# Four-wheel mobile robot chassis

## Who needs it and why
City works departments and water utilities want one driverless carrier for patrols, tool transport and sampling. They buy by tender, and each department fits its own load module. Their depots do the servicing, so wheels, brakes and bearings must be trade sizes.

## Performance
- Payload 500 kg, top speed 20 km/h, rated traction power 2.5 kW
- Short ramps of 15%, fully laden
- 20 km on level paving per charge, fully laden
- Outermost wheel turns on a radius of 3 m or less
- Stops from 20 km/h within 5 m, laden, on dry ground

## Limits
- Length over everything 2,300 mm; width 1,100 mm with the wheels straight; load surface no higher than 700 mm
- Empty mass 320 kg, for the depots' tail lifts
- Ground clearance at least 80 mm when laden
- All wheels stay on the ground when one crosses a hole 20 mm deep, even empty
- Outdoor use in rain, IP44

## Must fit
- Heavy modules bolt down with M8 screws in two lengthwise lines 686 mm apart, at any spacing
- Light loads without such feet need a surface to bolt or strap to
- Modules draw 12 V, 15 A and talk over CAN
- Commands come over CAN or from a radio remote
- Depot chargers are for 51.2 V batteries

## Safety
- A stop button, or contact at either end, cuts drive and steering and holds the vehicle, without relying on software
- A dead vehicle can be freed by hand and towed laden up the ramp

## Making it
- 200 a year
- The maker is a fabrication and machining shop. No injection moulds, casting tools or press dies are to be made for this product.

**Design reasoning**

## What 780 kg asks of the wheels

I take 280 kg for the vehicle and 500 kg for the load, so each wheel carries about 1.9 kN. Bumps count as three times that.

- Rolling at a coefficient of 0.02: 780 × 9.81 × 0.02 = 153 N.
- 15% ramp: 1,135 + 153 = 1,288 N, or 290 N m at a tyre radius of 225 mm.
- Stop in 5 m from 5.56 m/s: 3.1 m/s², or 2.4 kN.

## Choosing how it drives, turns and is covered

| Choice | Weighed against | Why the other loses |
|---|---|---|
| Two steered front wheels | Skid steering | Scrubbing at a friction of 0.8 over a 1,110 mm wheelbase takes about 3,400 N m. Over a track of 834 mm that is 920 N m per side; the ramp needs 145. |
| A kingpin at each wheel | One pivoting front axle | A 3 m radius needs about 25°, which swings each wheel 180 mm fore or aft. |
| Rigid rear axle on four links | Independent rear wheels | Each half shaft would need two joints with boots. Here it stays straight inside a tube. |
| Shallow formed shell top on flat skirts | One deep formed shell | At 449 mm deep the sheet stretches to 2.4 times its area. The 94 mm top stretches to 1.3 times, so 5 mm sheet leaves about 4 mm. |

## A load surface above the tyres

The load lines are 686 mm apart and the tyres' inner faces 704 mm, so the load has to pass over the wheels. A tyre at full bump reaches 485 mm, or about 505 with the rear axle fully tilted, and the top rails begin at 533 mm. Deck, slot rails and plates bring the highest screw head to 610 mm.

The aluminium rails have an 8 mm slot, which takes M8 slot nuts all along it except at each rail's four screw holes. Heavy modules stand on these rails, with any plate in their way taken off. Two 10 mm plates with 10 mm slots take light loads.

The battery stands low between the axles, on two spine tubes whose undersides are 110 mm above the floor.

## Keeping four wheels down

The front has double wishbones with 240 N/mm springs. The spring moves 0.6 mm per mm of wheel, so the wheel sees 240 × 0.6² = 86 N/mm. The rear springs give 100 N/mm directly. Full payload sinks the chassis by about 15 mm of its 35 mm, and bump rubbers begin at 25 mm.

A 20 mm hole under one wheel shifts about 320 N between wheels, while an empty wheel carries about 690 N.

The front dampers push up on a cross beam 153 mm inboard of its ends, with 3.1 kN each. At the clip holes, 40 × 40 × 4 mm tube sees about 90 MPa, or 270 at three times. A 2 mm wall would reach about 450 MPa, above S355's yield, so the front damper beam has 4 mm, and the rear one is the same piece.

The axle tubes, 48 × 5 mm, carry 1.9 kN × 137 mm = 260 N m as far as the flange weld. That is 40 MPa, or 120 at three times.

## Torque and force, axis by axis

| Axis | Needed | Given |
|---|---|---|
| Drive | 290 N m on the ramp | 45 N m × 10 × 0.9 = 405 N m peak, 104 rated |
| Rack | 3.1 kN at full lock, standing, braked | 3.8 kN rated, 5.8 peak |
| Parking brake | 255 N m on the ramp | 45 × 10 = 450 N m |
| Service brakes | 135 N m per disc | To be tested; it takes 2.0 kN of clamping at 85 mm radius, friction 0.4 |

The rack figure comes from 1.9 kN × 0.8 × 71 mm = 108 N m per kingpin. At full lock the levers shrink to 56 and 92 mm.

The parking brake alone would stop the vehicle in about 6 m, so all four wheels have hydraulic discs.

Each front hub runs on two tapered roller bearings, with the tyre's middle plane between them. Each rear shaft has one 6205 bearing outside and is held by the differential inside.

## Materials and processes for 200 a year

| Pieces | Material | Process and what it asks |
|---|---|---|
| Frame tubes | S355 | Sawn square and drilled; 40 mm tube throughout |
| Clevises, knuckles | S355 | Laser cut and bent; pivots finished after welding, so weld pull does not misplace them |
| Wishbone legs, links | S355 tube | Sawn and notched to turned S235 eyes |
| Shelves, trays, bulkheads | S235 sheet | Laser cut, folded where stiffness is needed |
| Hubs, tie rods | C45 | Turned, zinc plated |
| Half shafts | 42CrMo4 | Turned, spline hobbed, keyway milled |
| Stabiliser bar | 42CrMo4 | Ends forged flat, bent, hardened |
| Shell top; skirts | ABS | Vacuum formed with 3° draft; cut flat, end corners bent hot |
| Deck, rear panel | Aluminium 5052 | Laser cut |
| Payload plates | Aluminium 6061 | Laser cut, bolt holes drilled |
| Rails | Aluminium 6063 | Sawn slot profile, drilled |
| Controller case | Aluminium 6061 | Milled |

Motor, gearbox, steering gear, brakes, dampers, ball joints, batteries and lamps are bought. The wheels are 12 inch and the pivots M10.

## Stopping without software

The button's two contacts break both the feed and the return of three coils: traction contactor, steering relay and parking brake. A touch edge on each bumper opens a relay in the same feed through comparators. Brake actuator, lamps and controller stay live from the converter and a small 12 V battery. A latching lever in the right rear wheel arch frees the parking brake for towing.

## Cables and hoses

Power runs along the right and signals along the left, in clips under the top cross tubes; the payload's 12 V lead runs with the signals. Sheet bulkheads before and behind the electrics have grommets for them. The motor cables hang in a loop, since the axle moves. Each front brake hose has 390 mm of free length; full lock at full bump should need about 350, to be checked on the first vehicle.

## Building and servicing it

1. Weld the frame, drill its pivots and coat it.
2. Fit steering gear and front corners.
3. Build the rear axle aside, then raise it onto links and dampers.
4. Fit battery and loaded shelves, connect and bleed.
5. Lower the shell and plug in its panels, then fit deck, rails, plates, bumpers and wheels.

The rail screws lie clear of the plates, so rails, plates and load lift off together if the load leaves the screws within reach. With the deck off and the leads above it unplugged, the battery lifts straight out.

## Check against the brief

| Target | Verdict |
|---|---|
| 500 kg | To be proof-loaded; damper beam and axle tubes hold three times static, but the fatigue of their welds is to be worked out before release |
| 20 km/h, 2.5 kW | To be tested; the motor turns at 2,360 rpm, 14% above its rated speed, and level running takes 850 W at the wheels |
| 15% ramp | To be tested for heat; 32 N m at the motor is 2.8 times its rating |
| 20 km range | To be tested; about 1.1 of 2.56 kWh at 75% efficiency |
| Turning radius 3 m | Met, 2.3 to 2.6 m by the outer and inner wheel's angle |
| Stop in 5 m | To be tested; each 0.1 s of delay in the brakes uses up 0.56 m, so the braking and clamping forces above are the least that will do |
| Size | Met as drawn, 2,068 × 970 × 610 mm against 2,300 × 1,100 × 700; scanners and rear wheel brakes must keep within these too |
| 320 kg | 288 kg as drawn, without cables, hoses and oil; to be checked with these, the scanners, the rear wheel brakes and the thicker tubes at the tail, which have 32 kg between them. The sums above take 280 kg, which is 1% less when laden |
| Clearance 80 mm | Met standing, about 95 mm laden; a full bump takes it briefly to 75 mm. If the buyer, still to be asked, wants 80 mm even then, the bump travel must shrink by 5 mm |
| Wheels stay down | Met by calculation |
| Module bolts, 12 V and CAN | 12 V, 15 A and CAN: met by the payload socket. Bolts at any spacing: missed, as no bolt can stand at a rail's four screw holes. The rails must be fastened outside their slots, unless the buyer agrees to do without these spots |
| Commands by CAN or radio, 51.2 V charging | Met in the parts: a CAN line to the payload socket, a radio receiver on it, and a 60 V, 30 A charge socket |
| IP44 | To be tested |
| Stop circuit | Drive and steering: met in the wiring, response to be tested. Hold: not met with one rear wheel lifted |
| Towing | Met by calculation on a straight ramp for a steady pull; 1.3 kN at one rear lug puts about 120 MPa in the nearer tail post. A jerk of three times would make that 360, just above yield, so the tail posts and the cross tube over them need thicker walls. Steering without power is to be tested, and so is freeing the new rear wheel brakes by hand |
| Trade sizes; no injection moulds, casting tools or press dies | Met, but the 130/55-12 tyre is a rare size, so its supply is to be confirmed |

Trade-offs I accept, save where I name a change:

- About 25 kg of motor, gearbox and parking brake is unsprung.
- The parking brake can load the gearbox to its full 450 N m. The differential is open, so one lifted rear wheel loses the hold. On a ramp the vehicle would roll away, so each rear wheel needs its own spring-applied brake in place of the motor's, holding 255 N m alone and freed by hand for towing. Room, weight and coil current are to be worked out.
- The touch edge is 26 mm deep. The parking brake stops the vehicle within that depth only below about 0.35 m/s, and that on the level with no delay in relay or brake. Any faster and it runs into a person, so each end needs an outdoor safety laser scanner that brakes it before contact. The scanner's reach has to be worked out from the stopping distance, laden and downhill, and may cost speed where people walk.
- At full lock the front tyres stand about 90 mm outside the shell.
- A 250 kg load spread over one plate bends it by roughly a centimetre, so heavy modules belong on the rails.
- The bulkheads leave gaps at their upper outer corners, so the units behind them are sealed themselves.

I have not yet drawn the scanners, the rear wheel brakes, the thicker tubes at the tail or the rails' new fastening into the model that follows. All of these hold up its release, the last only if the buyer needs bolts at those spots.

design.py (build123d, millimetres) builds the pieces and their assembly, and ends with product, the parts list, where each made piece names the folder of its shop programs. Its other words: bodies: what moves as one, the first standing still; joins: how the copies of a body hold; joints: a tree, each at 0 in the pose drawn; stops: copies that meet at the end of a range; loops: pins that close a linkage; couples: gears, screws, belts and cables; rolls: how it runs on the floor; springs: their two ends; cables: drawn only; order: each copy with the way it comes from, and how far; show: about six seconds of the product at work; along: threaded on before the wire is fixed; slings: cloth or cord fast to two bodies; carries: the load of its use; yearly: how many are made in a year; spec: the ratings, loads, sizes and flows of such a product; drives: what moves each axis; tools: tool points with their payload; unit: two parts of one bought reducer or screw. Part 1 of 4:

FILE: design.py
"""Four-wheel drive-by-wire chassis: driven rear axle, steered front wheels, 500 kg on its deck. The front is -y, its left side +x."""
import functools
import math

from build123d import *


# Wheels. Sizes along an axle are counted outward from the hub's mounting face.
FRONT_Y, REAR_Y, AXLE_Z, HUB_X = -555, 555, 225, 440
TYRE_R, TYRE_W, TYRE_MID, TYRE_SHOULDER, TYRE_WALL = 225, 130, -23, 26, 8
BEAD_R, BEAD_W, LIP_R, LIP_T, WELL_R = 152.4, 110, 170, 7, 133  # 12 inch rim
SPOKE_BACK, SPOKE_FACE, NUT_SEAT, CAP_TOP, REAR_SPOKES_TURNED = 18, 36, 13, 45, 15
CONE_D, CONE_TIP, WHEEL_HOLE, CONE_SLOPE = 23, 14, 13, math.tan(math.radians(30))  # wheel nuts seat on cones of 60 degrees
STUDS, STUD_R, PILOT_D = 4, 50, 62  # PCD 100, M12 x 1.5
DISC_D, DISC_T, DISC_Z, HAT_D, HAT_T = 200, 6, -36, 132, 5
HUB_FLANGE_D, HUB_FLANGE_Z, HUB_NOSE, STUD_SEAT_D = 122, -15, 12, 12.5
CARRIER_FACE, CARRIER_T, CALIPER_OUT, CALIPER_HOLES = -56, 10, 82, 22

# Shell
SHELL_HALF, NOSE_Y, TAIL_Y, NOSE_R, TAIL_R = 485, -955, 990, 100, 52
SKIRT_Z, SHOULDER_Z, RIM_Z, SHOULDER_IN_X, SHOULDER_IN_Y = 145, 530, 594, 20, (68, 44)  # along y: at the nose and at the tail
SHOULDER_R, SHELL_EDGE_R, WELL_FOOT_R, WELL_LEAN = 30, 16, 8, 12  # soft enough for the hot sheet
SHELL_WALL = 4
SEAM_Z, SHELL_DRAFT = 500, 3  # a shallow formed top on four upright skirts; the seams are bonded, filled and painted over
SKIRT_TOP = SEAM_Z - 0.1  # the bond line
STRIP_LAP, STRIP_T, STRIP_SIDE, STRIP_END = 16, 5, (-850, 930), 380  # strips behind the seam
WELL_HALF, WELL_Y, WELL_CORNER, LEDGE_Z = 390, -828, 50, 570
HATCH_HALF, HATCH_Y0, HATCH_Y1, HATCH_R = 365, -808, 890, 6
ARCHES, ARCH_Z, ARCH_R = ((-786, -287), (324, 829)), 478, 150
WINDOW_HALF, WINDOW_Z, WINDOW_R, WINDOW_DEPTH, WINDOW_LAND = 361, 458, 55, 12, 23
PANEL_T, PANEL_FOOT = 4, 152
PANEL_SCREWS = [(side * x, z) for side in (1, -1) for x, z in ((372.5, 180), (372.5, 380), (260, 469.5), (90, 469.5))]
HEAD_LAMP_Z, HEAD_LAMP_D, LENS_D, LAMP_BARREL = (265, 382), 94, 77, 84
INDICATOR_X, INDICATOR_Z, INDICATOR_L, INDICATOR_H, INDICATOR_STUD = 250, 244, 88, 34, 26
TRIM_X, TRIM_TIP_X, TRIM_Z, TRIM_TOP, TRIM_W, TRIM_T, TRIM_R = 310, 190, 189, 356, 12, 6, 4
TAIL_LAMP_X, TAIL_LAMP_Z, TAIL_LAMP_W, TAIL_LAMP_H, TAIL_LAMP_STUD = 315, 334, 54, 186, 103
PANEL_PARTS = {"Stop button": (0, 390, 22), "Main switch": (130, 390, 36), "Charge socket": (130, 280, 36), "Payload socket": (-130, 280, 36)}  # across, height, thread
SKIRT_BLOCK, SKIRT_HOLE, SKIRT_SCREW_IN = (50, 50, 20), (0, -5), 42

# Deck
DECK_T, DECK_GAP, DECK_END, DECK_HOLE = 2, 5, 910, 7
SEAL_W, SEAL_T, SEAL_GAP = 8, 4.5, 3  # foam tape between deck and shell, squeezed by a third
DECK_Z = LEDGE_Z + SEAL_GAP + DECK_T
DECK_SCREWS = [(side * 372, y) for side in (1, -1) for y in (-740, -410, -100, 200, 510, 830)]
SPACER_D, SPACER_NOTCH = 10, (20, 16, 4)  # the deck screws bear on spacers and only the foam on the shell, which can grow 3 mm each way in its notches
RAIL_X, RAIL_Y0, RAIL_Y1, RAIL_W, RAIL_H = 343, -765, 800, 40, 20
SLOT_W, SLOT_LIP, SLOT_ROOM, SLOT_FLOOR = 8.2, 3, 17, 5  # slot 8, for M8 slot nuts
RAIL_SCREWS = (-700, -125, 225, 782)  # clear of the plates, so that rails, plates and their load lift off as one
PLATE_Y, PLATE_T, PLATE_HALF, PLATE_LONG, PLATE_EAR, PLATE_BOLT_Y = (-410, 510), 10, 368, 250, 33, 180
WAIST_HALF, WAIST_LONG = 190, 122
VENT_W, VENT_PITCH, VENT_HALF, VENT_FROM, VENT_TO, VENT_ANGLE = 10, 24, 180, 17, 105, 49

# Bumpers
BUMPER_Z, BUMPER_H, BUMPER_BAR, EDGE_H, EDGE_DEPTH = 165, 30, 20, 35, 26
BUMPER_Y, BUMPER_STRAIGHT, BUMPER_R, BUMPER_SWEEP, BUMPER_TIP = (-970, 1026), 368, 190, 26, 16
BRACKET_X, BRACKET_T, BRACKET_W, BRACKET_HOLE = 275, 8, 60, 25
EDGE_LEAD_X, EDGE_LEAD_D = 110, 8  # the way of the touch edge's lead

# Frame of square tube
TUBE, TUBE_WALL, TUBE_R, VENT_D, RIVET_NUT_D = 40, 2, 3, 4, 11
SPINE_X, SPINE_Z, LOW_Z, MID_Z, TOP_Z = 100, 130, 170, 260, 553
NOSE_CROSS_Y, BAY_Y, TAIL_CROSS_Y, TOP_FRONT_Y = -880, (-240, 260), 865, -785
CROSS_HALF, TAIL_POST_X = 457, 305
CLEVIS_T, CLEVIS_GAP, CLEVIS_W, CLEVIS_REACH, EYE_R, PIVOT_HOLE = 4, 47, 40, 26, 18, 10.5  # the gap leaves 1 to get a bush in; its bolt draws the cheeks up
LUG_X, LUG_T, LUG_EYE, LUG_R, LUG_HOLE = 170, 8, (34, -21), 18, 20  # for towing and lashing; the eye lies outward of and below its cross member
CLIP_X, CLIP_D, CLIP_DROP, CLIP_HOLE, BEAM_WALL = 45, 40, 26, 6.5, 4
HOSE_X, HOSE_Y, HOSE_CLIP_D, HOSE_RISE = 150, -625, 7, 25
BED_Y, BED_T, SHELL_TAB_T, END_PLATE_T = (-575, -275), 8, 6, 4
BULKHEAD_T, BULKHEAD_GAP, BULKHEAD_HOLE, MOTOR_WAY = 1.5, 3, 46, (-250, 440)  # splash walls before and behind the electrics
CLIP_Z = TOP_Z - TUBE / 2 - CLIP_DROP

# Suspension and steering
TRAVEL, FREE_TRAVEL = 35, 25  # after 25 the bump rubbers take over
EYE_L, BUSH_D, BUSH_FLANGE, BUSH_PRESS, SLEEVE_D = 38, 26, 4, 0.5, 16
BUSH_L = EYE_L + 2 * BUSH_FLANGE
LEG_D, LEG_WALL, LEG_SET, LINK_D, LINK_WALL, LINK_SET = 25, 4, 12, 22, 2.5, 13
PIVOT_X, KINGPIN_X, PIVOT_SPREAD, BALL_RISE = SPINE_X + TUBE / 2 + CLEVIS_REACH, 346, 125, 85
ARM_L = KINGPIN_X - PIVOT_X
CUP_D, CUP_BORE, CUP_PRESS, CUP_HALF, BALL_D, BALL_NECK, NECK_D = 46, 36, 0.08, 13, 26, 22, 14
TAPER_D, TAPER, STUD_TIP = 16, 1 / 8, 56  # all six upright ball studs: taper 1:8 and M12 x 1.5
SEAT_D, SEAT_PRESS, SEAT_FLANGE_D, SEAT_FLANGE = 20, 0.05, 28, 5
BRIDGE_T, FRONT_DAMPER_X, FRONT_TOWER_X = 6, 262, 170
TOWER_Z = TOP_Z - TUBE / 2 - CLEVIS_REACH
FRONT_DAMPER_Z = AXLE_Z - BALL_RISE + BRIDGE_T / 2 + CLEVIS_REACH
KNUCKLE_W, KNUCKLE_BACK, KNUCKLE_BEND, STUB_SPIGOT = 80, 80, 16, 30  # the knuckle is bent from S355MC, which bears 1.5 thicknesses
STEER_IN, STEER_BACK, STEER_ARM_T = 26, 94, CARRIER_T  # full lock is 35.3 degrees inside and 29.7 outside; arm and tie rod stay 35 degrees out of line
LOCK_STOP, STOP_IN, STOP_D, STOP_H, STOP_LUG = 36.5, 50, 20, 50, (58, 16)  # a knock at full lock sets the knuckle's lug against a pin on the lower wishbone
RACK_Y, RACK_BALL_X, RACK_TRAVEL, RACK_END, PINION_R, WORM_RATIO = FRONT_Y + 75, 130, 50, 50, 9, 18
RACK_Z, RACK_COLLAR = AXLE_Z - STEER_ARM_T / 2 - SEAT_FLANGE - BALL_NECK, 6
TIE_D, TIE_PITCH, TIE_HEAD_R, TIE_REACH, TIE_ENTRY = 14, 1.5, 18, 46, 21
TIE_L = math.hypot(KINGPIN_X - STEER_IN - RACK_BALL_X, FRONT_Y + STEER_BACK - RACK_Y)
LINK_Y0, LINK_Y1, LINK_X, UPPER_LINK_X = BAY_Y[1] + TUBE / 2 + CLEVIS_REACH, REAR_Y - 42, 280, 150
LINK_L = LINK_Y1 - LINK_Y0
REAR_DAMPER_Y, REAR_DAMPER_Z = REAR_Y + 50, 165
DAMPER_L = {"Front": math.hypot(FRONT_DAMPER_X - FRONT_TOWER_X, TOWER_Z - FRONT_DAMPER_Z), "Rear": TOWER_Z - REAR_DAMPER_Z}
DAMPER_D, SPRING_SEAT, SPRING_CAP, PISTON, RUBBER_SQUEEZE = 36, 110, 38, (160, 172), 0.4
SPRINGS = {"Front": (68, 12, 5), "Rear": (64, 10, 6.5)}  # outside, wire and coils: 240 and 100 N/mm
BAR_D, BAR_X, BAR_Y, BAR_R, BAR_END, BAR_FLAT, BAR_HOLES = 12, LINK_X - 26, 350, 30, 488, 66, (12, 52)  # the holes are counted from each end
BAR_THIN, BAR_WIDE, BAR_TAPER = 0.4 * BAR_D, 1.96 * BAR_D, 1.2 * BAR_D
LINK_SLEEVE_D, LINK_SLEEVE_BORE, LINK_SLEEVE_L, NOTCH_START = 14, 9, 38, 4

# Rear axle
GEAR_HALF, GEAR_RISE, FIRST_STAGE, SECOND_STAGE, COUNTER_AT, MOTOR_AT = 62, 10, 2.5, 4, 90, 150
MOTOR_L, MOTOR_D, MOTOR_FLANGE, MOTOR_SCREW = 150, 140, 150, 63
PARK_D, PARK_L, PARK_SCREW_R, PARK_FLANGE, PARK_DISC, PARK_COIL = 116, 50, 50, 6, 8, 22
RELEASE_Z, RELEASE_TURN, RELEASE_L, RELEASE_SWING = 43, 145, 170, 10  # the hand release points up and back, into the right wheel arch
AXLE_TUBE_D, AXLE_TUBE_WALL, FLANGE_D, FLANGE_T, FLANGE_PILOT, FLANGE_SCREW_R, SOCKET = 48, 5, 100, 12, 52, 40, 8  # the tube is welded to its flange with a fillet of 6
HOUSING_D, HOUSING_NECK, HOUSING_L, RETAINER_SCREW_R = 84, AXLE_TUBE_D + 12, 36, 35
SHAFT_D, SHAFT_START, SPLINE_L, RUN_OUT, SIDE_GEAR_END = 32, 13, 26, 12, 39
SPLINE_D, SPLINE_TEETH, SPLINE_SHIFT = 25, 23, 0.8  # spline JIS D 2001, 25 x 23 x 1, 20 degrees, flank fit
KEY_W, KEY_L, KEY_Z, AXLE_END = 8, 50, -22, 38
KEY_FLOOR, KEYWAY_TO = 8.5, 15.8

# Trays and electrics
SHELF_X, SHELF_W, SHELF_T, SHELF_PLAY, TRAY_T = 305, 290, 2, 6, 2
SHELF_SCREW, SHELF_SLOT, SHELF_TAB, SHELF_TAB_HOLE = 128, 17, (32, 24, 8), 20
BAY_MID, BAY_L = sum(BAY_Y) / 2, BAY_Y[1] - BAY_Y[0] - TUBE
SHELF_Z, TRAY_Z = MID_Z + TUBE / 2, SPINE_Z + TUBE / 2
BELLY_X, BELLY_W, BELLY_SCREW = 288, 330, 120
BATTERY, BATTERY_SCREW_Y, BATTERY_POLES, BATTERY_PLUG = (270, 396, 220), 212, [(-100, -40), (-100, 20)], (100, 20)
HANDLE_Y, HANDLE_L, HANDLE_H = 150, 130, 46
# Units on the shelves: side, place on the shelf, size; each has a foot plate with a hole in each corner.
UNITS = {"Motor controller": (-1, (0, 135), (220, 150, 62)), "Contactor box": (-1, (0, -20), (210, 120, 75)), "Converter": (-1, (0, -155), (200, 100, 48)),
         "Receiver": (1, (-68, -30), (120, 80, 32)), "Telematics unit": (1, (68, -30), (120, 80, 32))}
FOOT_T, FOOT_HOLE_IN = 4, 8
CASE_AT, CASE, CASE_WALL, CASE_FLOOR, CASE_R, CASE_SCREW_IN, GASKET_T, LID_T = (0, 130), (210, 136, 42), 10, 10, 10, 6, 3, 3
CASE_FOOT, LID_TAP = 15, 12
REBATE_W, REBATE_DEPTH, STANDOFF_TAP, STANDOFF_DRILL = 5, 2, 6.5, 8  # the lid lands on the rim, with the foam squeezed by a third
BOARD, BOARD_HOLE_IN, BOARD_T, STANDOFF_L = (180, 100), 5, 1.6, 6
# Each plug of the board has its own keyed socket in the case's wall, straight in front of it.
PLUG_Y, PLUG_PITCH, PORT_Z, PORT_HOLE, PORT_BACK, PORT_L = -30, 22, 29, 12.2, 8, 22
PLUGS = {name: PLUG_PITCH * (k - 3.5) for k, name in enumerate(("SUPPLY", "COILS", "STOP", "CAN 1 DRIVE", "CAN 1 STEERING", "FRONT", "REAR", "CAN 2"))}
# The contacts of each socket bear its branch's fuse (M12 to IEC 61076-2-111, for CAN to 61076-2-101): its coding and rating, and the plugs that it serves.
PORTS = {"Supply socket": ("L-coded, 4 poles, 16 A", ["SUPPLY"]), "Coil socket": ("T-coded, 4 poles, 12 A", ["COILS", "STOP"]),
         "Loom socket": ("M-coded, 6 poles, 8 A", ["FRONT", "REAR"]), "Case socket": ("A-coded, 5 poles, 4 A", ["CAN 1 DRIVE", "CAN 1 STEERING", "CAN 2"])}
SMALL_BATTERY_AT, SMALL_BATTERY, STRAP_W, STRAP_FOOT = (0, -150), (151, 98, 95), 40, 26
SMALL_POLES, POLE_D, PAD_T, PAD_GAP, FUSE_H = [(-58, 25), (-58, -25)], 12, 5, 3.5, 24
STEERING_FEET = [(x, RACK_Y + y) for x in (-52, 52) for y in (-68, 8)]
ACTUATOR_Y, ACTUATOR_FEET = -335, (60, 45)

X, Y, Z = Vector(1, 0, 0), Vector(0, 1, 0), Vector(0, 0, 1)
CUT, ON_FLOOR = Mode.SUBTRACT, (Align.CENTER, Align.CENTER, Align.MIN)


# Features that many pieces share
def at(point, z=Z, x=None):
    """The place whose z axis, and x axis if given, point these ways."""
    return Plane(origin=Vector(point), x_dir=x, z_dir=z).location


def rod(d, z0, z1, spots=((0, 0),), mode=Mode.ADD):
    with Locations(*[(x, y, z0) for x, y in spots]):
        Cylinder(d / 2, z1 - z0, align=ON_FLOOR, mode=mode)


def pin(d, length, start, way, mode=Mode.ADD):
    with Locations(at(start, way)):
        Cylinder(d / 2, length, align=ON_FLOOR, mode=mode)


def slab(w, h, z0, z1, r=0, centre=(0, 0), mode=Mode.ADD):
    with BuildSketch(Plane.XY.offset(z0)) as s:
        with Locations(centre):
            RectangleRounded(w, h, r) if r else Rectangle(w, h)
    extrude(s.sketch, z1 - z0, mode=mode)


def hexagon(flats, z0, z1, mode=Mode.ADD):
    with BuildSketch(Plane.XY.offset(z0)) as s:
        RegularPolygon(flats / 2, 6, major_radius=False)
    extrude(s.sketch, z1 - z0, mode=mode)


def outline(points, plane=Plane.XY):
    """A face through points (u, v) or (u, v, corner radius)."""
    face = Face(Wire.make_polygon([p[:2] for p in points]))
    for u, v, r in (p for p in points if len(p) > 2):
        face = face.fillet_2d(r, [min(face.vertices(), key=lambda q: math.hypot(q.X - u, q.Y - v))])
    return plane * (face if face.normal_at().Z > 0 else -face)


def spun(points, mode=Mode.ADD):
    """Revolves points (radius, z) about z."""
    revolve(outline(points, Plane.XZ), Axis.Z, mode=mode)


def stepped(start, *steps, bore=False, lead=0.5):
    """The line (radius, z) of a shaft or bore made of steps (diameter, end), with a lead-in on each outside corner."""
    out, way = [], -1 if bore else 1
    for k, (d, end) in enumerate(steps):
        stands = lambda j: not 0 <= j < len(steps) or way * (d - steps[j][0]) > 2 * lead
        out += [(d / 2 - way * lead, start), (d / 2, start + lead)] if stands(k - 1) else [(d / 2, start)]
        out += [(d / 2, end - lead), (d / 2 - way * lead, end)] if stands(k + 1) else [(d / 2, end)]
        start = end
    return out


def turned(outside, inside=None):
    spun(outside + (inside[::-1] if inside else [(0, outside[-1][1]), (0, outside[0][1])]))


def ring_of(count, r, first=45):
    return [(r * math.cos(a), r * math.sin(a)) for a in (math.radians(first + 360 * k / count) for k in range(count))]


def corners(w, h, inset=0):
    return [(u * (w / 2 - inset), v * (h / 2 - inset)) for u in (-1, 1) for v in (-1, 1)]


def round_hull(*circles):
    """The convex face round circles (u, v, radius), listed counter-clockwise."""
    normals = [math.atan2(b[1] - a[1], b[0] - a[0]) - math.acos((a[2] - b[2]) / math.dist(a[:2], b[:2])) for a, b in zip(circles, circles[1:] + circles[:1])]
    on = lambda c, t: (c[0] + c[2] * math.cos(t), c[1] + c[2] * math.sin(t))
    edges = []
    for c, after, t0, t1 in zip(circles, circles[1:] + circles[:1], normals[-1:] + normals[:-1], normals):
        edges += [Edge.make_three_point_arc(on(c, t0), on(c, t0 + (t1 - t0) % math.tau / 2), on(c, t1)), Edge.make_line(on(c, t1), on(after, t1))]
    return Face(Wire(edges))


def flange(t, r, start, width, height, turn=0):
    """Folds a flange up from a sheet that lies on z = 0: its bend begins at x = start, turned so many degrees about z."""
    with BuildSketch(Plane.XZ) as s:
        with Locations((start, r + t)):
            Circle(r + t)
            Circle(r, mode=CUT)
            Rectangle(r + t, r + t, align=(Align.MIN, Align.MAX), mode=Mode.INTERSECT)
        with Locations((start + r, r + t)):
            Rectangle(t, height - r - t, align=Align.MIN)
    extrude(s.sketch.rotate(Axis.Z, turn), width / 2, both=True)


# Shell and end panels
LEAN = math.tan(math.radians(SHELL_DRAFT))
NOTCHES = [(x - math.copysign(SPACER_NOTCH[0] / 2 - SPACER_D / 2 - 1.5, x), y) for x, y in DECK_SCREWS]


def plan(z, half, y0, y1, r0, r1):
    return outline([(-half, y0, r0), (half, y0, r0), (half, y1, r1), (-half, y1, r1)], Plane.XY.offset(z))


def creases(body):
    """The sharp edges above the shoulder."""
    sides = lambda e: [f.normal_at(e @ 0.5) for f in body.faces() if any(e.is_same(own) for own in f.edges())]
    return [e for e in body.edges() if e.bounding_box().min.Z > SHOULDER_Z + 20 and Vector.get_angle(*sides(e)) > 20]


@functools.cache
def shell_body(wall=0, foot=SEAM_Z, edge=SHELL_EDGE_R):
    """The formed top as one solid, or the room that lies a wall inside it."""
    rise, top = RIM_Z - SHOULDER_Z, LEAN * (SHOULDER_Z - SEAM_Z)
    row = lambda z, dx, *dy: plan(z, SHELL_HALF - dx, NOSE_Y + dy[0], TAIL_Y - dy[-1], NOSE_R - dx, TAIL_R - dx)
    slant = lambda inset, z: top + inset * (z - SHOULDER_Z) / rise + wall * math.hypot(1, inset / rise)
    low, knee, crown = wall + LEAN * (foot - SEAM_Z), SHOULDER_Z - wall / 3, RIM_Z - wall
    with BuildPart() as p:
        loft([row(foot, low, low), row(knee, top + wall, top + wall), row(crown, *[slant(inset, crown) for inset in (SHOULDER_IN_X, *SHOULDER_IN_Y)])], ruled=True)
        fillet([e for e in p.edges() if abs(e.bounding_box().min.Z - knee) < 0.01 and e.bounding_box().size.Z < 0.01], SHOULDER_R - wall)
        lean = math.radians(WELL_LEAN)
        flare = lambda z: wall / math.cos(lean) + (z - LEDGE_Z) * math.tan(lean)
        well = [plan(z, WELL_HALF + flare(z), WELL_Y - flare(z), TAIL_Y + 200, WELL_CORNER + flare(z), 10) for z in (LEDGE_Z - wall, RIM_Z + 1)]
        loft(well, ruled=True, mode=CUT)
        floor = min(p.faces().filter_by(Plane.XY), key=lambda f: abs(f.center().Z - LEDGE_Z))
        fillet(floor.edges().sort_by(Axis.Y)[:-1], WELL_FOOT_R + wall)
        fillet(creases(p.part), edge - wall)
    return p.part


def make_shell():
    skin, room = shell_body(), shell_body(SHELL_WALL, SEAM_Z - 10)
    with BuildPart() as p:
        add(skin)
        add(room, mode=CUT)
        extrude(plan(LEDGE_Z - 10, HATCH_HALF, HATCH_Y0, HATCH_Y1, HATCH_R, HATCH_R), 12, mode=CUT)
        for centre in NOTCHES:
            slab(*SPACER_NOTCH[:2], LEDGE_Z - 10, LEDGE_Z + 1, SPACER_NOTCH[2], centre, CUT)
    return p.part


ARCH_MID = [sum(arch) / 2 for arch in ARCHES]  # here the skirts meet, where they are narrowest


def end_skirt(end_y, corner, arch):
    """Its end wall lies on z = 0, and y is the height; both corners are bent hot."""
    reach, half, t = abs(sum(arch) / 2 - end_y), SHELL_HALF, SHELL_WALL
    side = [(half - t, t, corner - t), (half - t, reach), (half, reach), (half, 0, corner)]
    with BuildPart() as p:
        extrude(outline(side + [(-u, *rest) for u, *rest in reversed(side)], Plane.XZ.offset(-SKIRT_TOP)), SKIRT_TOP - SKIRT_Z)
        with BuildSketch(Plane.YZ):
            with Locations((0, reach)):
                RectangleRounded(2 * ARCH_Z, arch[1] - arch[0], ARCH_R)
        extrude(amount=half, both=True, mode=CUT)
        extrude(window(0, 0), t, mode=CUT)
    return p.part


def make_nose_skirt():
    return end_skirt(NOSE_Y, NOSE_R, ARCHES[0])


def make_tail_skirt():
    return end_skirt(TAIL_Y, TAIL_R, ARCHES[1])


def make_side_skirt():
    with BuildPart() as p:
        slab(ARCH_MID[1] - ARCH_MID[0], SKIRT_TOP - SKIRT_Z, 0, SHELL_WALL, centre=(sum(ARCH_MID) / 2, (SKIRT_TOP + SKIRT_Z) / 2))
        for (y0, y1), middle in zip(ARCHES, ARCH_MID):
            slab(y1 - y0, 2 * ARCH_Z, 0, SHELL_WALL, ARCH_R, (middle, 0), CUT)
    return p.part


STRIP = [(0, -STRIP_LAP), (STRIP_T, -STRIP_LAP), (STRIP_T, STRIP_LAP), (LEAN * STRIP_LAP, STRIP_LAP), (0, 0)]  # its upper half is bevelled to the top's draft


def seam_strip(length):
    with BuildPart() as p:
        extrude(outline(STRIP), length / 2, both=True)
    return p.part


def make_side_strip():
    return seam_strip(STRIP_SIDE[1] - STRIP_SIDE[0])


def make_end_strip():
    return seam_strip(2 * STRIP_END)


def window(grow, foot):
    return outline([(-WINDOW_HALF - grow, foot), (WINDOW_HALF + grow, foot), *[(side * (WINDOW_HALF + grow), WINDOW_Z + grow, WINDOW_R + grow) for side in (1, -1)]])


def make_window_rim():
    with BuildPart() as p:
        extrude(window(WINDOW_LAND, SKIRT_Z), WINDOW_DEPTH)
        extrude(window(0, 0), WINDOW_DEPTH, mode=CUT)
        rod(3.2, 0, WINDOW_DEPTH, PANEL_SCREWS, CUT)
    return p.part


def make_front_panel():
    with BuildPart() as p:
        extrude(window(WINDOW_LAND, PANEL_FOOT), PANEL_T)
        rod(4.8, 0, PANEL_T, PANEL_SCREWS, CUT)
        rod(EDGE_LEAD_D, 0, PANEL_T, [(EDGE_LEAD_X, BUMPER_Z)], CUT)
        rod(LAMP_BARREL + 0.6, 0, PANEL_T, [(0, z) for z in HEAD_LAMP_Z], CUT)
        rod(5.5, 0, PANEL_T, [(x + u, INDICATOR_Z) for x in (INDICATOR_X, -INDICATOR_X) for u in (INDICATOR_STUD, -INDICATOR_STUD)], CUT)
        rod(13, 0, PANEL_T, [(x, INDICATOR_Z) for x in (INDICATOR_X, -INDICATOR_X)], CUT)
    return p.part


def make_rear_panel():
    with BuildPart() as p:
        extrude(window(WINDOW_LAND, PANEL_FOOT), PANEL_T)
        rod(5.4, 0, PANEL_T, PANEL_SCREWS, CUT)
        rod(EDGE_LEAD_D, 0, PANEL_T, [(EDGE_LEAD_X, BUMPER_Z)], CUT)
        for x in (TAIL_LAMP_X, -TAIL_LAMP_X):
            slab(TAIL_LAMP_W + 1, TAIL_LAMP_H + 1, 0, PANEL_T, 8, (x, TAIL_LAMP_Z), CUT)
            rod(5.5, 0, PANEL_T, [(x, TAIL_LAMP_Z + v) for v in (TAIL_LAMP_STUD, -TAIL_LAMP_STUD)], CUT)
        for x, z, d in PANEL_PARTS.values():
            rod(d + 0.5, 0, PANEL_T, [(x, z)], CUT)
    return p.part


def trim_strip(side):
    h, w = TRIM_W / 2, TRIM_W / 2 - 1
    points = [(TRIM_TIP_X, TRIM_Z - h, w), (TRIM_X + h, TRIM_Z - h, 18), (TRIM_X + h, TRIM_TOP, w), (TRIM_X - h, TRIM_TOP, w), (TRIM_X - h, TRIM_Z + h, 6), (TRIM_TIP_X, TRIM_Z + h, w)]
    with BuildPart() as p:
        extrude(outline([(side * x, z, r) for x, z, r in points]), TRIM_T)
        fillet(p.faces().sort_by(Axis.Z)[-1].edges(), TRIM_R)
    return p.part


def make_trim_strip():
    return trim_strip(1)


def make_right_trim_strip():
    return trim_strip(-1)


def make_skirt_block():
    with BuildPart() as p:
        slab(*SKIRT_BLOCK[:2], 0, SKIRT_BLOCK[2])
        rod(3.2, 0, SKIRT_BLOCK[2], [SKIRT_HOLE], CUT)
    return p.part


def make_head_lamp():
    with BuildPart() as p:
        spun([(0, -55), (25, -55), (LAMP_BARREL / 2 - 2, -35), (LAMP_BARREL / 2 - 2, -20), (LAMP_BARREL / 2, -20), (LAMP_BARREL / 2, 0), (HEAD_LAMP_D / 2, 0), (HEAD_LAMP_D / 2, 4, 2), (LENS_D / 2, 4), (LENS_D / 2, -1), (35, -1), (14, -28), (0, -28)])
        slab(18, 14, -67, -55, 2)
    return p.part


def make_head_lamp_lens():
    with BuildPart() as p:
        with BuildSketch(Plane.XZ):
            with BuildLine():
                Polyline((0, 5), (0, -1), (LENS_D / 2, -1), (LENS_D / 2, 2))
                TangentArc((0, 5), (LENS_D / 2, 2), tangent=(1, 0))
            make_face()
        revolve(axis=Axis.Z)
    return p.part


def make_ring_nut(d):
    with BuildPart() as p:
        rod(d + 12, 0, 7)
        rod(d, 0, 7, mode=CUT)
        rod(4, 3, 7, ring_of(6, d / 2 + 6), CUT)
    return p.part


def make_indicator():
    with BuildPart() as p:
        slab(INDICATOR_L, INDICATOR_H, 0, 14, 12)
        fillet(p.faces().sort_by(Axis.Z)[-1].edges(), 2)
        rod(5, -14, 0, [(INDICATOR_STUD, 0), (-INDICATOR_STUD, 0)])
        rod(11, -16, 0)
    return p.part


def make_indicator_lens():
    with BuildPart() as p:
        with BuildSketch(Plane.YZ) as barrel:
            with BuildLine():
                arc = ThreePointArc((3 - INDICATOR_H / 2, 14), (0, 24), (INDICATOR_H / 2 - 3, 14))
                Line(arc @ 1, arc @ 0)
            make_face()
        extrude(barrel.sketch, INDICATOR_L / 2 - 5, both=True)
        slab(INDICATOR_L - 10, INDICATOR_H - 4, 14, 24, 7, mode=Mode.INTERSECT)
    return p.part


def make_tail_lamp():
    with BuildPart() as p:
        slab(TAIL_LAMP_W + 10, 2 * TAIL_LAMP_STUD + 14, 0, 3, 10)
        slab(TAIL_LAMP_W, TAIL_LAMP_H, -28, 10, 8)
        slab(22, TAIL_LAMP_H, -28, 10, centre=(11 - TAIL_LAMP_W / 2, 0), mode=CUT)
        rod(5, -14, 0, [(0, TAIL_LAMP_STUD), (0, -TAIL_LAMP_STUD)])
        slab(16, 14, -38, -28, 2, (8, 0))
    return p.part


def make_tail_indicator():
    with BuildPart() as p:
        slab(TAIL_LAMP_W, TAIL_LAMP_H, -28, 10, 8)
        slab(22, TAIL_LAMP_H, -28, 10, centre=(11 - TAIL_LAMP_W / 2, 0), mode=Mode.INTERSECT)
    return p.part


def make_panel_part(name):
    d = PANEL_PARTS[name][2]
    with BuildPart() as p:
        rod(d, -22, 0)
        rod(d - 3, -48, -22)
        rod(d + 14, 0, 5)
        if name == "Stop button":
            spun([(0, 5), (10, 5), (10, 16), (20, 18), (20, 28, 8), (0, 30)])
        elif name == "Main switch":
            rod(20, 5, 12)
            slab(10, 48, 12, 26, 4)
        else:
            spun([(0, 5), (d / 2 + 3, 5), (d / 2 + 3, 16, 3), (0, 16)])
    return p.part


# Deck, rails and payload plates
def deck_plan(inset=0):
    gap = DECK_GAP + inset
    return plan(0, WELL_HALF - gap, WELL_Y + gap, DECK_END - inset, WELL_CORNER - gap, 10 - inset)


def make_deck_seal():
    """It runs round the deck's edge, outside the notches; rain leaves the well at its open tail."""
    with BuildPart() as p:
        extrude(deck_plan(), SEAL_T)
        extrude(deck_plan(SEAL_W), SEAL_T, mode=CUT)
    return p.part


def make_deck():
    with BuildPart() as p:
        extrude(deck_plan(), DECK_T)
        rod(DECK_HOLE, 0, DECK_T, DECK_SCREWS, CUT)
        rod(9, 0, DECK_T, [(x, y) for x in (RAIL_X, -RAIL_X) for y in RAIL_SCREWS], CUT)
    return p.part


def rail_section():
    """Outline and hollows of the 40 x 20 slot profile."""
    w, lip = RAIL_W / 2, RAIL_H - SLOT_LIP
    half = [(w - 1.5, 0), (w, 1.5), (w, RAIL_H - 1.5), (w - 1.5, RAIL_H), (SLOT_W / 2, RAIL_H), (SLOT_W / 2, lip), (SLOT_ROOM / 2, lip), (SLOT_ROOM / 2, SLOT_FLOOR)]
    hollow = [(SLOT_ROOM / 2 + 2.5, 3), (w - 2.5, 3), (w - 2.5, lip), (SLOT_ROOM / 2 + 2.5, lip)]
    return half + [(-u, v) for u, v in reversed(half)], [hollow, [(-u, v) for u, v in reversed(hollow)]]


def make_rail():
    rim, hollows = rail_section()
    with BuildPart() as p:
        extrude(outline(rim), RAIL_Y1 - RAIL_Y0)
        for hollow in hollows:
            extrude(outline(hollow), RAIL_Y1 - RAIL_Y0, mode=CUT)
        for y in RAIL_SCREWS:
            pin(9, RAIL_H, (0, 0, y - RAIL_Y0), Y, CUT)
            pin(15, RAIL_H, (0, SLOT_FLOOR + 7, y - RAIL_Y0), Y, CUT)
    return p.part


def make_payload_plate():
    half = [(WAIST_HALF, -WAIST_LONG, 12), (PLATE_HALF - PLATE_EAR, -PLATE_LONG, 12), (PLATE_HALF, -PLATE_LONG, 6), (PLATE_HALF, PLATE_LONG, 6), (PLATE_HALF - PLATE_EAR, PLATE_LONG, 12), (WAIST_HALF, WAIST_LONG, 12)]
    with BuildPart() as p:
        extrude(outline(half + [(-x, -y, r) for x, y, r in half]), PLATE_T)
        rod(9, 0, PLATE_T, corners(2 * RAIL_X, 2 * PLATE_BOLT_Y), CUT)
        slope, middle = math.tan(math.radians(VENT_ANGLE)), (VENT_FROM + VENT_TO) / 2
        run = (VENT_TO - middle) / slope
        with BuildSketch():
            for y in (middle, -middle):
                for x in (k * VENT_PITCH for k in range(-8, 9)):
                    x0, x1 = max(x - run, -VENT_HALF), min(x + run, VENT_HALF)
                    with Locations(((x0 + x1) / 2, y + (x - (x0 + x1) / 2) * slope)):
                        SlotCenterToCenter((x1 - x0) * math.hypot(1, slope), VENT_W, rotation=-VENT_ANGLE)
        extrude(amount=PLATE_T, mode=CUT)
    return p.part


def make_slot_nut():
    with BuildPart() as p:
        slab(SLOT_ROOM - 1, 22, -6, 0)
        slab(SLOT_W - 0.4, 22, 0, 2)
        rod(8, -6, 2, mode=CUT)
    return p.part


def make_plate_screw():
    with BuildPart() as p:
        spun([(0, -20), (4, -20), (4, 0), (12.5, 0), (12.5, 1.5), (8, 5, 8), (0, 5)])
        hexagon(5, 1, 6, CUT)
    return p.part


# Bumpers: they face -y, with the carrier's middle at the origin.
def along_bumper(section, tip=None):
    """Carries a section in the YZ plane along the bar, with its swept ends; these may taper to another section."""
    for side in (1, -1):
        knee = Axis((side * BUMPER_STRAIGHT, BUMPER_R, 0), (0, 0, side))
        end = section.moved(Pos(side * BUMPER_STRAIGHT, 0, 0))
        extrude(section, BUMPER_STRAIGHT, dir=side * X)
        revolve(end, knee, BUMPER_SWEEP)
        if tip:
            loft([face.rotate(knee, BUMPER_SWEEP) for face in (end, tip.moved(Pos(side * (BUMPER_STRAIGHT + BUMPER_TIP + 3), 0, 0)))])
        else:
            extrude(end.rotate(knee, BUMPER_SWEEP), BUMPER_TIP, dir=(side * X).rotate(Axis.Z, side * BUMPER_SWEEP))


def make_bumper_carrier():
    with BuildSketch(Plane.YZ) as section:
        RectangleRounded(BUMPER_BAR, BUMPER_H, TUBE_R)
        RectangleRounded(BUMPER_BAR - 2 * TUBE_WALL, BUMPER_H - 2 * TUBE_WALL, TUBE_R - TUBE_WALL, mode=CUT)
    with BuildPart() as p:
        along_bumper(section.sketch.face())
        pin(EDGE_LEAD_D, BUMPER_BAR, (EDGE_LEAD_X, -BUMPER_BAR / 2, 0), Y, CUT)
    return p.part


def make_touch_edge():
    back, h = -BUMPER_BAR / 2, BUMPER_H / 2
    section = lambda depth, height, r: outline([(back, h - height), (back, h), (back - depth, h - 3, 0.7 * r), (back - depth, h - height, r)], Plane.YZ)
    with BuildPart() as p:
        along_bumper(section(EDGE_DEPTH, EDGE_H, 13), section(EDGE_DEPTH / 2, BUMPER_H - 4, 8))
    return p.part


def make_bumper_plug():  # its ribs are left out
    with BuildPart() as p:
        slab(BUMPER_BAR, BUMPER_H, 0, 3, TUBE_R)
        slab(BUMPER_BAR - 2 * TUBE_WALL, BUMPER_H - 2 * TUBE_WALL, -10, 0, TUBE_R - TUBE_WALL)
    return p.part


def make_grommet(wall, hole=EDGE_LEAD_D, bore=4.5):
    with BuildPart() as p:
        r = hole / 2
        turned([(r - 0.6, -wall - 3), (r + 0.6, -wall), (r, -wall), (r, 0), (r + 2, 0), (r + 2, 2)], [(bore / 2, -wall - 3), (bore / 2, 2)])
    return p.part


def bumper_bracket(reach):
    w, neck = BRACKET_HOLE + 15, BRACKET_W / 2
    with BuildPart() as p:
        extrude(outline([(-w, 18, 6), (-w, -18, 6), (-neck, -45, 10), (-neck, -reach - 6, 3), (neck, -reach - 6, 3), (neck, -45, 10), (w, -18, 6), (w, 18, 6)]), BRACKET_T)
        rod(9, 0, BRACKET_T, [(BRACKET_HOLE, 0), (-BRACKET_HOLE, 0)], CUT)
    return p.part


def make_front_bracket():
    return bumper_bracket(NOSE_CROSS_Y - BUMPER_Y[0])


def make_rear_bracket():
    return bumper_bracket(BUMPER_Y[1] - TAIL_CROSS_Y)


# Frame. Each tube lies along z about its middle: length, wall, and its holes (diameter, side, place).
SPINE_MID, TOP_MID, INNER = (NOSE_CROSS_Y + BAY_Y[1]) / 2, (TOP_FRONT_Y + TAIL_CROSS_Y) / 2, 2 * RAIL_X - TUBE
VENT, CLIPS = [(VENT_D, -Y, 0)], [(CLIP_HOLE, -Y, x) for x in (CLIP_X, -CLIP_X)]
BRACKET_NUTS = [side * BRACKET_X + u for side in (1, -1) for u in (BRACKET_HOLE, -BRACKET_HOLE)]
TUBES = {
    "Spine": (BAY_Y[1] - NOSE_CROSS_Y + TUBE, TUBE_WALL, [(RIVET_NUT_D, Y, BAY_MID + v - SPINE_MID) for v in (BATTERY_SCREW_Y, -BATTERY_SCREW_Y)] + [(CLIP_HOLE, Y, HOSE_Y - SPINE_MID)]),
    "Top rail": (TAIL_CROSS_Y - TOP_FRONT_Y + TUBE, TUBE_WALL + 1, [(RIVET_NUT_D, Y, y - TOP_MID) for y in RAIL_SCREWS]),
    "Top cross": (INNER, TUBE_WALL, CLIPS),
    "Damper beam": (INNER, BEAM_WALL, CLIPS),
    "Nose cross": (INNER, TUBE_WALL, [(RIVET_NUT_D, -Y, x) for x in BRACKET_NUTS]),
    "Tail cross": (2 * CROSS_HALF, TUBE_WALL, [(RIVET_NUT_D, -Y, x) for x in BRACKET_NUTS]),
    "Low cross": (2 * CROSS_HALF, TUBE_WALL, [(RIVET_NUT_D, -Y, side * BELLY_X + u) for side in (1, -1) for u in (BELLY_SCREW, -BELLY_SCREW)] + [(CLIP_HOLE, Y, x) for x in (HOSE_X, -HOSE_X)]),
    "Mid cross": (2 * CROSS_HALF, TUBE_WALL, VENT),
    "Front post": (TOP_Z - SPINE_Z - TUBE, TUBE_WALL, VENT),
    "Tail post": (TOP_Z - LOW_Z - TUBE, TUBE_WALL, VENT),
    "Bay post": (TOP_Z - MID_Z - TUBE, TUBE_WALL, VENT),
    "Short post": (MID_Z - LOW_Z - TUBE, TUBE_WALL, VENT),
}


def frame_tube(name):
    length, wall, holes = TUBES[name]
    with BuildPart() as p:
        slab(TUBE, TUBE, -length / 2, length / 2, wall + 1)
        slab(TUBE - 2 * wall, TUBE - 2 * wall, -length / 2, length / 2, 1, mode=CUT)
        for d, side, z in holes:
            pin(d, TUBE / 2, (0, 0, z), side, CUT)
    return p.part


def make_spine():
    return frame_tube("Spine")


def make_top_rail():
    return frame_tube("Top rail")


def make_top_cross():
    return frame_tube("Top cross")


def make_damper_beam():
    return frame_tube("Damper beam")


def make_nose_cross():
    return frame_tube("Nose cross")


def make_tail_cross():
    return frame_tube("Tail cross")


def make_low_cross():
    return frame_tube("Low cross")


def make_mid_cross():
    return frame_tube("Mid cross")


def make_front_post():
    return frame_tube("Front post")


def make_tail_post():
    return frame_tube("Tail post")


def make_bay_post():
    return frame_tube("Bay post")


def make_short_post():
    return frame_tube("Short post")


def make_clevis():
    with BuildPart() as p:
        slab(CLEVIS_GAP - 2 * CLEVIS_T, CLEVIS_W, 0, CLEVIS_T)
        for turn in (0, 180):
            flange(CLEVIS_T, CLEVIS_T, CLEVIS_GAP / 2 - CLEVIS_T, CLEVIS_W, CLEVIS_REACH + EYE_R, turn)
        fillet(p.edges().filter_by(Axis.X).group_by(Axis.Z)[-1], EYE_R)
        pin(PIVOT_HOLE, 2 * CLEVIS_GAP, (-CLEVIS_GAP, 0, CLEVIS_REACH), X, CUT)
    return p.part


def make_shell_tab():
    reach = DECK_SCREWS[0][0] - RAIL_X - TUBE / 2
    with BuildPart() as p:
        extrude(outline([(-reach, -20), (12, -20, 10), (12, 20, 10), (-reach, 20)]), SHELL_TAB_T)
        rod(6, 0, SHELL_TAB_T, mode=CUT)
    return p.part


def make_shelf_tab():
    reach, width, t = SHELF_TAB
    with BuildPart() as p:
        extrude(outline([(0, -width / 2), (reach, -width / 2, 8), (reach, width / 2, 8), (0, width / 2)]), t)
        rod(8, 0, t, [(SHELF_TAB_HOLE, 0)], CUT)
    return p.part


LOOM_WAYS = [(CLIP_X, CLIP_Z), (-CLIP_X, CLIP_Z)]


def bulkhead(ways, notches=()):
    """It laps the mid cross and the top cross, and reaches out to the skirts; x is across and y the height."""
    foot, out, rail = MID_Z + 10, SHELL_HALF - SHELL_WALL - BULKHEAD_GAP, TOP_Z - TUBE / 2 - BULKHEAD_GAP
    half = [(out, foot, 5), (out, ARCH_Z, 20), (out - 30, rail, 20), (RAIL_X - TUBE / 2 - BULKHEAD_GAP, rail, 2), (RAIL_X - TUBE / 2 - BULKHEAD_GAP, TOP_Z, 5)]
    with BuildPart() as p:
        extrude(outline(half + [(-u, v, r) for u, v, r in reversed(half)]), BULKHEAD_T)
        rod(BULKHEAD_HOLE, 0, BULKHEAD_T, ways, CUT)
        for x in notches:
            slab(CLEVIS_GAP + 2 * CLEVIS_T + 10, CLEVIS_W + 10, 0, BULKHEAD_T, 4, (x, MID_Z), CUT)
    return p.part


def make_front_bulkhead():
    return bulkhead(LOOM_WAYS)


def make_rear_bulkhead():
    return bulkhead([*LOOM_WAYS, MOTOR_WAY], (UPPER_LINK_X, -UPPER_LINK_X))


def make_tow_lug():
    u, v = LUG_EYE
    with BuildPart() as p:
        extrude(outline([(-TUBE / 2, 0), (-TUBE / 2, -12, 6), (u - LUG_R, v - LUG_R, 20), (u + LUG_R, v - LUG_R, LUG_R), (u + LUG_R, 0, LUG_R)]), LUG_T)
        rod(LUG_HOLE, 0, LUG_T, [LUG_EYE], CUT)
    return p.part


def make_end_plate():
    with BuildPart() as p:
        slab(SKIRT_SCREW_IN + TUBE, TUBE, 0, END_PLATE_T, TUBE_R, (SKIRT_SCREW_IN / 2, 0))
        rod(5, 0, END_PLATE_T, [(SKIRT_SCREW_IN, 0)], CUT)
    return p.part


BED_HOLES = STEERING_FEET + [(x, ACTUATOR_Y + y) for x, y in corners(2 * ACTUATOR_FEET[0], 2 * ACTUATOR_FEET[1])]


def make_steering_bed():
    with BuildPart() as p:
        slab(2 * SPINE_X - TUBE, BED_Y[1] - BED_Y[0], 0, BED_T, 3, (0, sum(BED_Y) / 2))
        slab(100, 40, 0, BED_T, 15, (0, sum(BED_Y) / 2), CUT)
        rod(9, 0, BED_T, BED_HOLES, CUT)
    return p.part


def make_clip(wall, d=CLIP_D, drop=CLIP_DROP):
    with BuildPart() as p:
        pin(d + 4, 10, (0, -5, drop), Y)
        slab(16, 10, 0, 3)
        slab(5, 10, 0, drop)
        pin(d, 10, (0, -5, drop), Y, CUT)
        spun([(0, 0), (CLIP_HOLE / 2 - 0.1, 0), (CLIP_HOLE / 2 - 0.1, -wall), (CLIP_HOLE / 2 + 0.4, -wall), (CLIP_HOLE / 2 - 1, -9), (0, -9)])
        slab(2.5, 10, -9, 0, mode=CUT)
    return p.part


def make_rivet_nut():  # its knurl, small head and bulge are left out
    with BuildPart() as p:
        rod(RIVET_NUT_D, -16, 0)
        rod(8, -16, 0, mode=CUT)
    return p.part


# Wishbones and links. A notched tube lies along x from the axis of its first notch: length, diameter, wall, and for each end the notch's diameter and axis.
LEG_ANGLE = math.degrees(math.atan2(PIVOT_SPREAD + LEG_SET, ARM_L))
UPPER_ANGLE = math.degrees(math.atan2(LINK_X - UPPER_LINK_X + 2 * LINK_SET, LINK_L))
NOTCHED = {
    "Wishbone leg": (math.hypot(PIVOT_SPREAD + LEG_SET, ARM_L), LEG_D, LEG_WALL, (2 * EYE_R, Y.rotate(Axis.Z, LEG_ANGLE)), (CUP_D, Z)),
    "Lower link": (LINK_L, LINK_D, LINK_WALL, (2 * EYE_R, Y), (2 * EYE_R, Y)),
    "Upper link": (LINK_L / math.cos(math.radians(UPPER_ANGLE)), LINK_D, LINK_WALL, *[(2 * EYE_R, Y.rotate(Axis.Z, UPPER_ANGLE))] * 2),
}
EYE = stepped(-EYE_L / 2, (2 * EYE_R, EYE_L / 2)), stepped(-EYE_L / 2, (BUSH_D - BUSH_PRESS, EYE_L / 2), bore=True)
CUP = stepped(-CUP_HALF, (CUP_D, CUP_HALF)), stepped(-CUP_HALF, (CUP_BORE - CUP_PRESS, CUP_HALF), bore=True)
SEAT_L = SEAT_FLANGE + CARRIER_T
SEAT = stepped(0, (SEAT_FLANGE_D, SEAT_FLANGE), (SEAT_D + SEAT_PRESS, SEAT_L), lead=0.4), [(TAPER_D / 2, 0), *[((TAPER_D - TAPER * (SEAT_L - 1)) / 2, z) for z in (SEAT_L - 1, SEAT_L)]]


SLEEVE_Y = [BAR_END - v for v in BAR_HOLES]
SLEEVE_HOLES = [y - LINK_Y0 for y in SLEEVE_Y]


def notched_tube(name, holes=()):
    length, outside, wall, *notches = NOTCHED[name]
    with BuildPart() as p:
        pin(outside, length - 2 * NOTCH_START, NOTCH_START * X, X)
        pin(outside - 2 * wall, length, (0, 0, 0), X, CUT)
        for x, (d, way) in zip((0, length), notches):
            pin(d, 100, x * X - 50 * way, way, CUT)
        pin(3, outside, (length / 3, 0, 0), Z, CUT)
        for x in holes:
            pin(LINK_SLEEVE_D + 0.3, 2 * outside, (x, -outside, 0), Y, CUT)
    return p.part


def make_wishbone_leg():
    return notched_tube("Wishbone leg")


def make_lower_link():
    return notched_tube("Lower link", SLEEVE_HOLES)


def make_upper_link():
    return notched_tube("Upper link")


def make_eye():
    with BuildPart() as p:
        turned(*EYE)
    return p.part


def make_ball_cup():
    with BuildPart() as p:
        turned(*CUP)
    return p.part

def make_damper_bridge():
    """It lies between the legs of a lower wishbone; the ball joint is at the origin."""
    half = lambda x: -x * math.tan(math.radians(LEG_ANGLE)) - LEG_D / 2 / math.cos(math.radians(LEG_ANGLE))
    x0, x1 = FRONT_DAMPER_X - KINGPIN_X - 30, STOP_D / 2 + 7 - STOP_IN
    with BuildPart() as p:
        extrude(outline([(x0, -half(x0)), (x1, -half(x1)), (x1, half(x1)), (x0, half(x0))]), BRIDGE_T)
        rod(STOP_D + 0.4, 0, BRIDGE_T, [(-STOP_IN, 0)], CUT)
    return p.part


def make_stop_pin():
    with BuildPart() as p:
        rod(STOP_D, 0, STOP_H)
    return p.part


def make_taper_seat():
    """Its flange lies on the ball's side of the plate, and the stud's nut covers its other end."""
    with BuildPart() as p:
        turned(*SEAT)
    return p.part


def make_bush():
    """One of the two halves in an eye. Its flange lies between eye and cheek, and takes the thrust along the bolt."""
    with BuildPart() as p:
        turned(stepped(0.5, (BUSH_D, EYE_L / 2), (2 * EYE_R - 1, BUSH_L / 2), lead=1))
        rod(SLEEVE_D + 0.1, 0, BUSH_L / 2, mode=CUT)
    return p.part


def make_sleeve():
    with BuildPart() as p:
        turned(stepped(-BUSH_L / 2, (SLEEVE_D, BUSH_L / 2), lead=0.8), stepped(-BUSH_L / 2, (10.2, BUSH_L / 2), bore=True, lead=0.3))
    return p.part


def make_ball_socket():  # the boots of the ball joints are left out
    with BuildPart() as p:
        turned(stepped(-CUP_HALF - 4, (CUP_BORE + 5, -CUP_HALF), (CUP_BORE, CUP_HALF), (CUP_BORE - 2, CUP_HALF + 1.85), (CUP_BORE, CUP_HALF + 4.8), lead=0.3))
        Sphere(BALL_D / 2 + 0.05, mode=CUT)
        spun([(0, 0), (9.7, 8.7), (15.5, 18), (0, 18)], CUT)
    return p.part


def make_circlip():
    with BuildPart() as p:
        rod(CUP_BORE + 6, CUP_HALF, CUP_HALF + 1.75)
        rod(CUP_BORE - 2, 0, CUP_D, mode=CUT)
        slab(CUP_D, 4, 0, CUP_D, centre=(CUP_D / 2, 0), mode=CUT)
    return p.part


def make_ball_stud():
    """The taper ends 1 short of its seat's end, so that the nut draws it in; a key in the tip holds it until it grips."""
    end = BALL_NECK + SEAT_L - 1
    with BuildPart() as p:
        Sphere(BALL_D / 2)
        turned([(NECK_D / 2, 0), (NECK_D / 2, BALL_D / 2 + 1), (TAPER_D / 2, BALL_NECK - 1), (TAPER_D / 2, BALL_NECK), (SEAT[1][1][0], end), (6, end), (6, STUD_TIP - 1), (5, STUD_TIP)])
        hexagon(5, STUD_TIP - 5, STUD_TIP, CUT)
    return p.part


AXIAL_FACE = RACK_BALL_X - RACK_END - RACK_TRAVEL - RACK_COLLAR


def make_axial_stud():
    """It is screwed into the rack's end, so that the ball lies on the rack's axis."""
    with BuildPart() as p:
        Sphere(BALL_D / 2)
        rod(NECK_D, 0, AXIAL_FACE)
        hexagon(24, AXIAL_FACE - 6, AXIAL_FACE)
        rod(TIE_D, AXIAL_FACE, AXIAL_FACE + 18)
    return p.part


def ball_room():
    Sphere(BALL_D / 2 + 0.05, mode=CUT)
    spun([(0, 0), (10.5, 8.5), (TIE_HEAD_R + 1, 8.5), (TIE_HEAD_R + 1, TIE_HEAD_R + 1), (0, TIE_HEAD_R + 1)], CUT)


def make_axial_socket():
    with BuildPart() as p:
        Sphere(TIE_HEAD_R)
        rod(21, -TIE_REACH, 0)
        hexagon(21, -TIE_REACH, 14 - TIE_REACH)
        ball_room()
        rod(TIE_D, -TIE_REACH, TIE_ENTRY + 6 - TIE_REACH, mode=CUT)
    return p.part


def make_tie_socket():
    with BuildPart() as p:
        spun([(0, -17), (TIE_HEAD_R, -17, 6), (TIE_HEAD_R, 8.5), (0, 8.5)])
        pin(16, TIE_REACH, (0, 0, 0), X)
        ball_room()
        pin(21, TIE_REACH - 17, 17 * X, X)
        pin(TIE_D, TIE_ENTRY + 6, TIE_REACH * X, -X, CUT)
    return p.part


TIE_HALF = TIE_L / 2 - TIE_REACH + TIE_ENTRY
TIE_THREAD = TIE_ENTRY + 12
TIE_ROD = stepped(-TIE_HALF, (TIE_D, TIE_THREAD + 4 - TIE_HALF), (18, TIE_HALF - TIE_THREAD - 4), (TIE_D, TIE_HALF), lead=1)


def make_tie_rod():
    with BuildPart() as p:
        turned(TIE_ROD)
        pin(5, 20, -10 * X, X, CUT)  # for a tommy bar: the outer thread is left-handed, so a turn sets the length by 3
    return p.part


def make_link_sleeve():
    return make_ring(LINK_SLEEVE_BORE, LINK_SLEEVE_D, LINK_SLEEVE_L)


def make_stabiliser_bar():
    """Both ends are forged flat, upright, and bolted to the lower links."""
    flat, round_again = BAR_END - BAR_FLAT, BAR_END - BAR_FLAT - BAR_TAPER
    with BuildPart() as p:
        with BuildLine() as path:
            FilletPolyline((BAR_X, round_again), (BAR_X, BAR_Y), (-BAR_X, BAR_Y), (-BAR_X, round_again), radius=BAR_R)
        with BuildSketch(Plane((BAR_X, round_again, 0), X, Y)):
            Circle(BAR_D / 2)
        sweep(path=path.wire())
        for x in (BAR_X, -BAR_X):
            with BuildSketch(Plane((x, round_again, 0), X, Y)) as neck:
                Circle(BAR_D / 2)
            with BuildSketch(Plane((x, flat, 0), X, Y)) as blade:
                Rectangle(BAR_THIN, BAR_WIDE)
            loft([neck.sketch, blade.sketch])
            extrude(blade.sketch, BAR_FLAT, dir=Y)
        for y in SLEEVE_Y:
            pin(8.5, 2 * LINK_X, (-LINK_X, y, 0), X, CUT)
    return p.part


# Dampers stand along z on their lower eye, whose axis is x.
def damper_eye(z):
    pin(2 * EYE_R, EYE_L, (-EYE_L / 2, 0, z), X)
    pin(BUSH_D - BUSH_PRESS, EYE_L, (-EYE_L / 2, 0, z), X, CUT)


def bump_rubber(end):
    """Where it begins and ends along the damper, and the gap under it."""
    bump, top = STROKES[end][0], DAMPER_L[end] - SPRING_CAP - 8
    gap = bump * FREE_TRAVEL / TRAVEL
    return top - (bump - gap) / RUBBER_SQUEEZE, top, gap


def make_damper_body(end):
    (bump, droop), (foot, top, gap) = STROKES[end], bump_rubber(end)
    with BuildPart() as p:
        turned(stepped(14, (18, 28), (DAMPER_D, SPRING_SEAT - 6), (SPRINGS[end][0], SPRING_SEAT), (DAMPER_D + 6, SPRING_SEAT + 8), (DAMPER_D, foot - gap), lead=1))
        damper_eye(0)
        rod(30, PISTON[0] - bump - 20, PISTON[1] + droop, mode=CUT)
        rod(12.1, PISTON[0], foot, mode=CUT)
    return p.part


def make_damper_rod(end):
    length = DAMPER_L[end]
    with BuildPart() as p:
        turned(stepped(PISTON[0], (29.9, PISTON[1]), (12, length - SPRING_CAP - 8), (DAMPER_D + 6, length - SPRING_CAP), (SPRINGS[end][0], length - SPRING_CAP + 6), (18, length - 14)))
        damper_eye(length)
    return p.part


def make_bump_rubber(end):
    foot, top, gap = bump_rubber(end)
    with BuildPart() as p:
        spun([(6, foot), (15, foot), (17, (foot + top) / 2), (17, top), (6, top)])
    return p.part


def make_spring(end):  # main and tender spring are drawn as one even coil
    (outside, wire, coils), height = SPRINGS[end], DAMPER_L[end] - SPRING_CAP - SPRING_SEAT
    with BuildPart() as p:
        with BuildLine() as helix:
            Helix((height - wire) / coils, height - wire, (outside - wire) / 2, (0, 0, SPRING_SEAT + wire / 2))
        with BuildSketch(Plane(helix.line @ 0, z_dir=helix.line % 0)):
            Circle(wire / 2)
        sweep(path=helix.line, is_frenet=True)
    return p.part


# Knuckles. The web lies on z = 0 with the wheel below it; x is up or down, y forward.
KINGPIN_IN = HUB_X + CARRIER_FACE - KINGPIN_X
EAR_FACE = BALL_RISE - BALL_NECK - SEAT_FLANGE
CALIPER_SCREWS = [(u, CALIPER_OUT) for u in (CALIPER_HOLES, -CALIPER_HOLES)]


def make_knuckle():
    """Both ears have the lug of the lock stop, so that the same knuckle serves left and right. The web runs back along the steering arm."""
    flat, w, tip, (reach, lug_w) = EAR_FACE - CARRIER_T - KNUCKLE_BEND, KNUCKLE_W / 2, 24, STOP_LUG
    bend, lock = CARRIER_T + KNUCKLE_BEND, math.radians(LOCK_STOP)
    on_lug = lambda out, back: (-out * math.sin(lock) - back * math.cos(lock), KINGPIN_IN + out * math.cos(lock) - back * math.sin(lock))
    root = on_lug((tip + STOP_D / 2 * math.sin(lock)) / math.cos(lock), STOP_D / 2)
    ear = [(w, bend), (w, KINGPIN_IN + tip, tip), (*root, 6), (*on_lug(reach, STOP_D / 2), 2), (*on_lug(reach, STOP_D / 2 + lug_w), 6), (-w, KINGPIN_IN - 2, 10), (-w, bend)]
    with BuildPart() as p:
        extrude(outline([(-flat, -KNUCKLE_BACK, 20), (flat, -KNUCKLE_BACK, 20), (flat, CALIPER_OUT + 15, 12), (-flat, CALIPER_OUT + 15, 12)]), CARRIER_T)
        for turn, x in ((0, EAR_FACE - CARRIER_T), (180, -EAR_FACE)):
            flange(CARRIER_T, KNUCKLE_BEND, flat, KNUCKLE_W, bend + 1, turn)
            extrude(outline(ear, Plane.YZ.offset(x)), CARRIER_T)
        rod(STUB_SPIGOT + 0.4, 0, CARRIER_T, mode=CUT)
        rod(9, 0, CARRIER_T, CALIPER_SCREWS, CUT)
        pin(SEAT_D, 2 * EAR_FACE, (-EAR_FACE, 0, KINGPIN_IN), X, CUT)
    return p.part
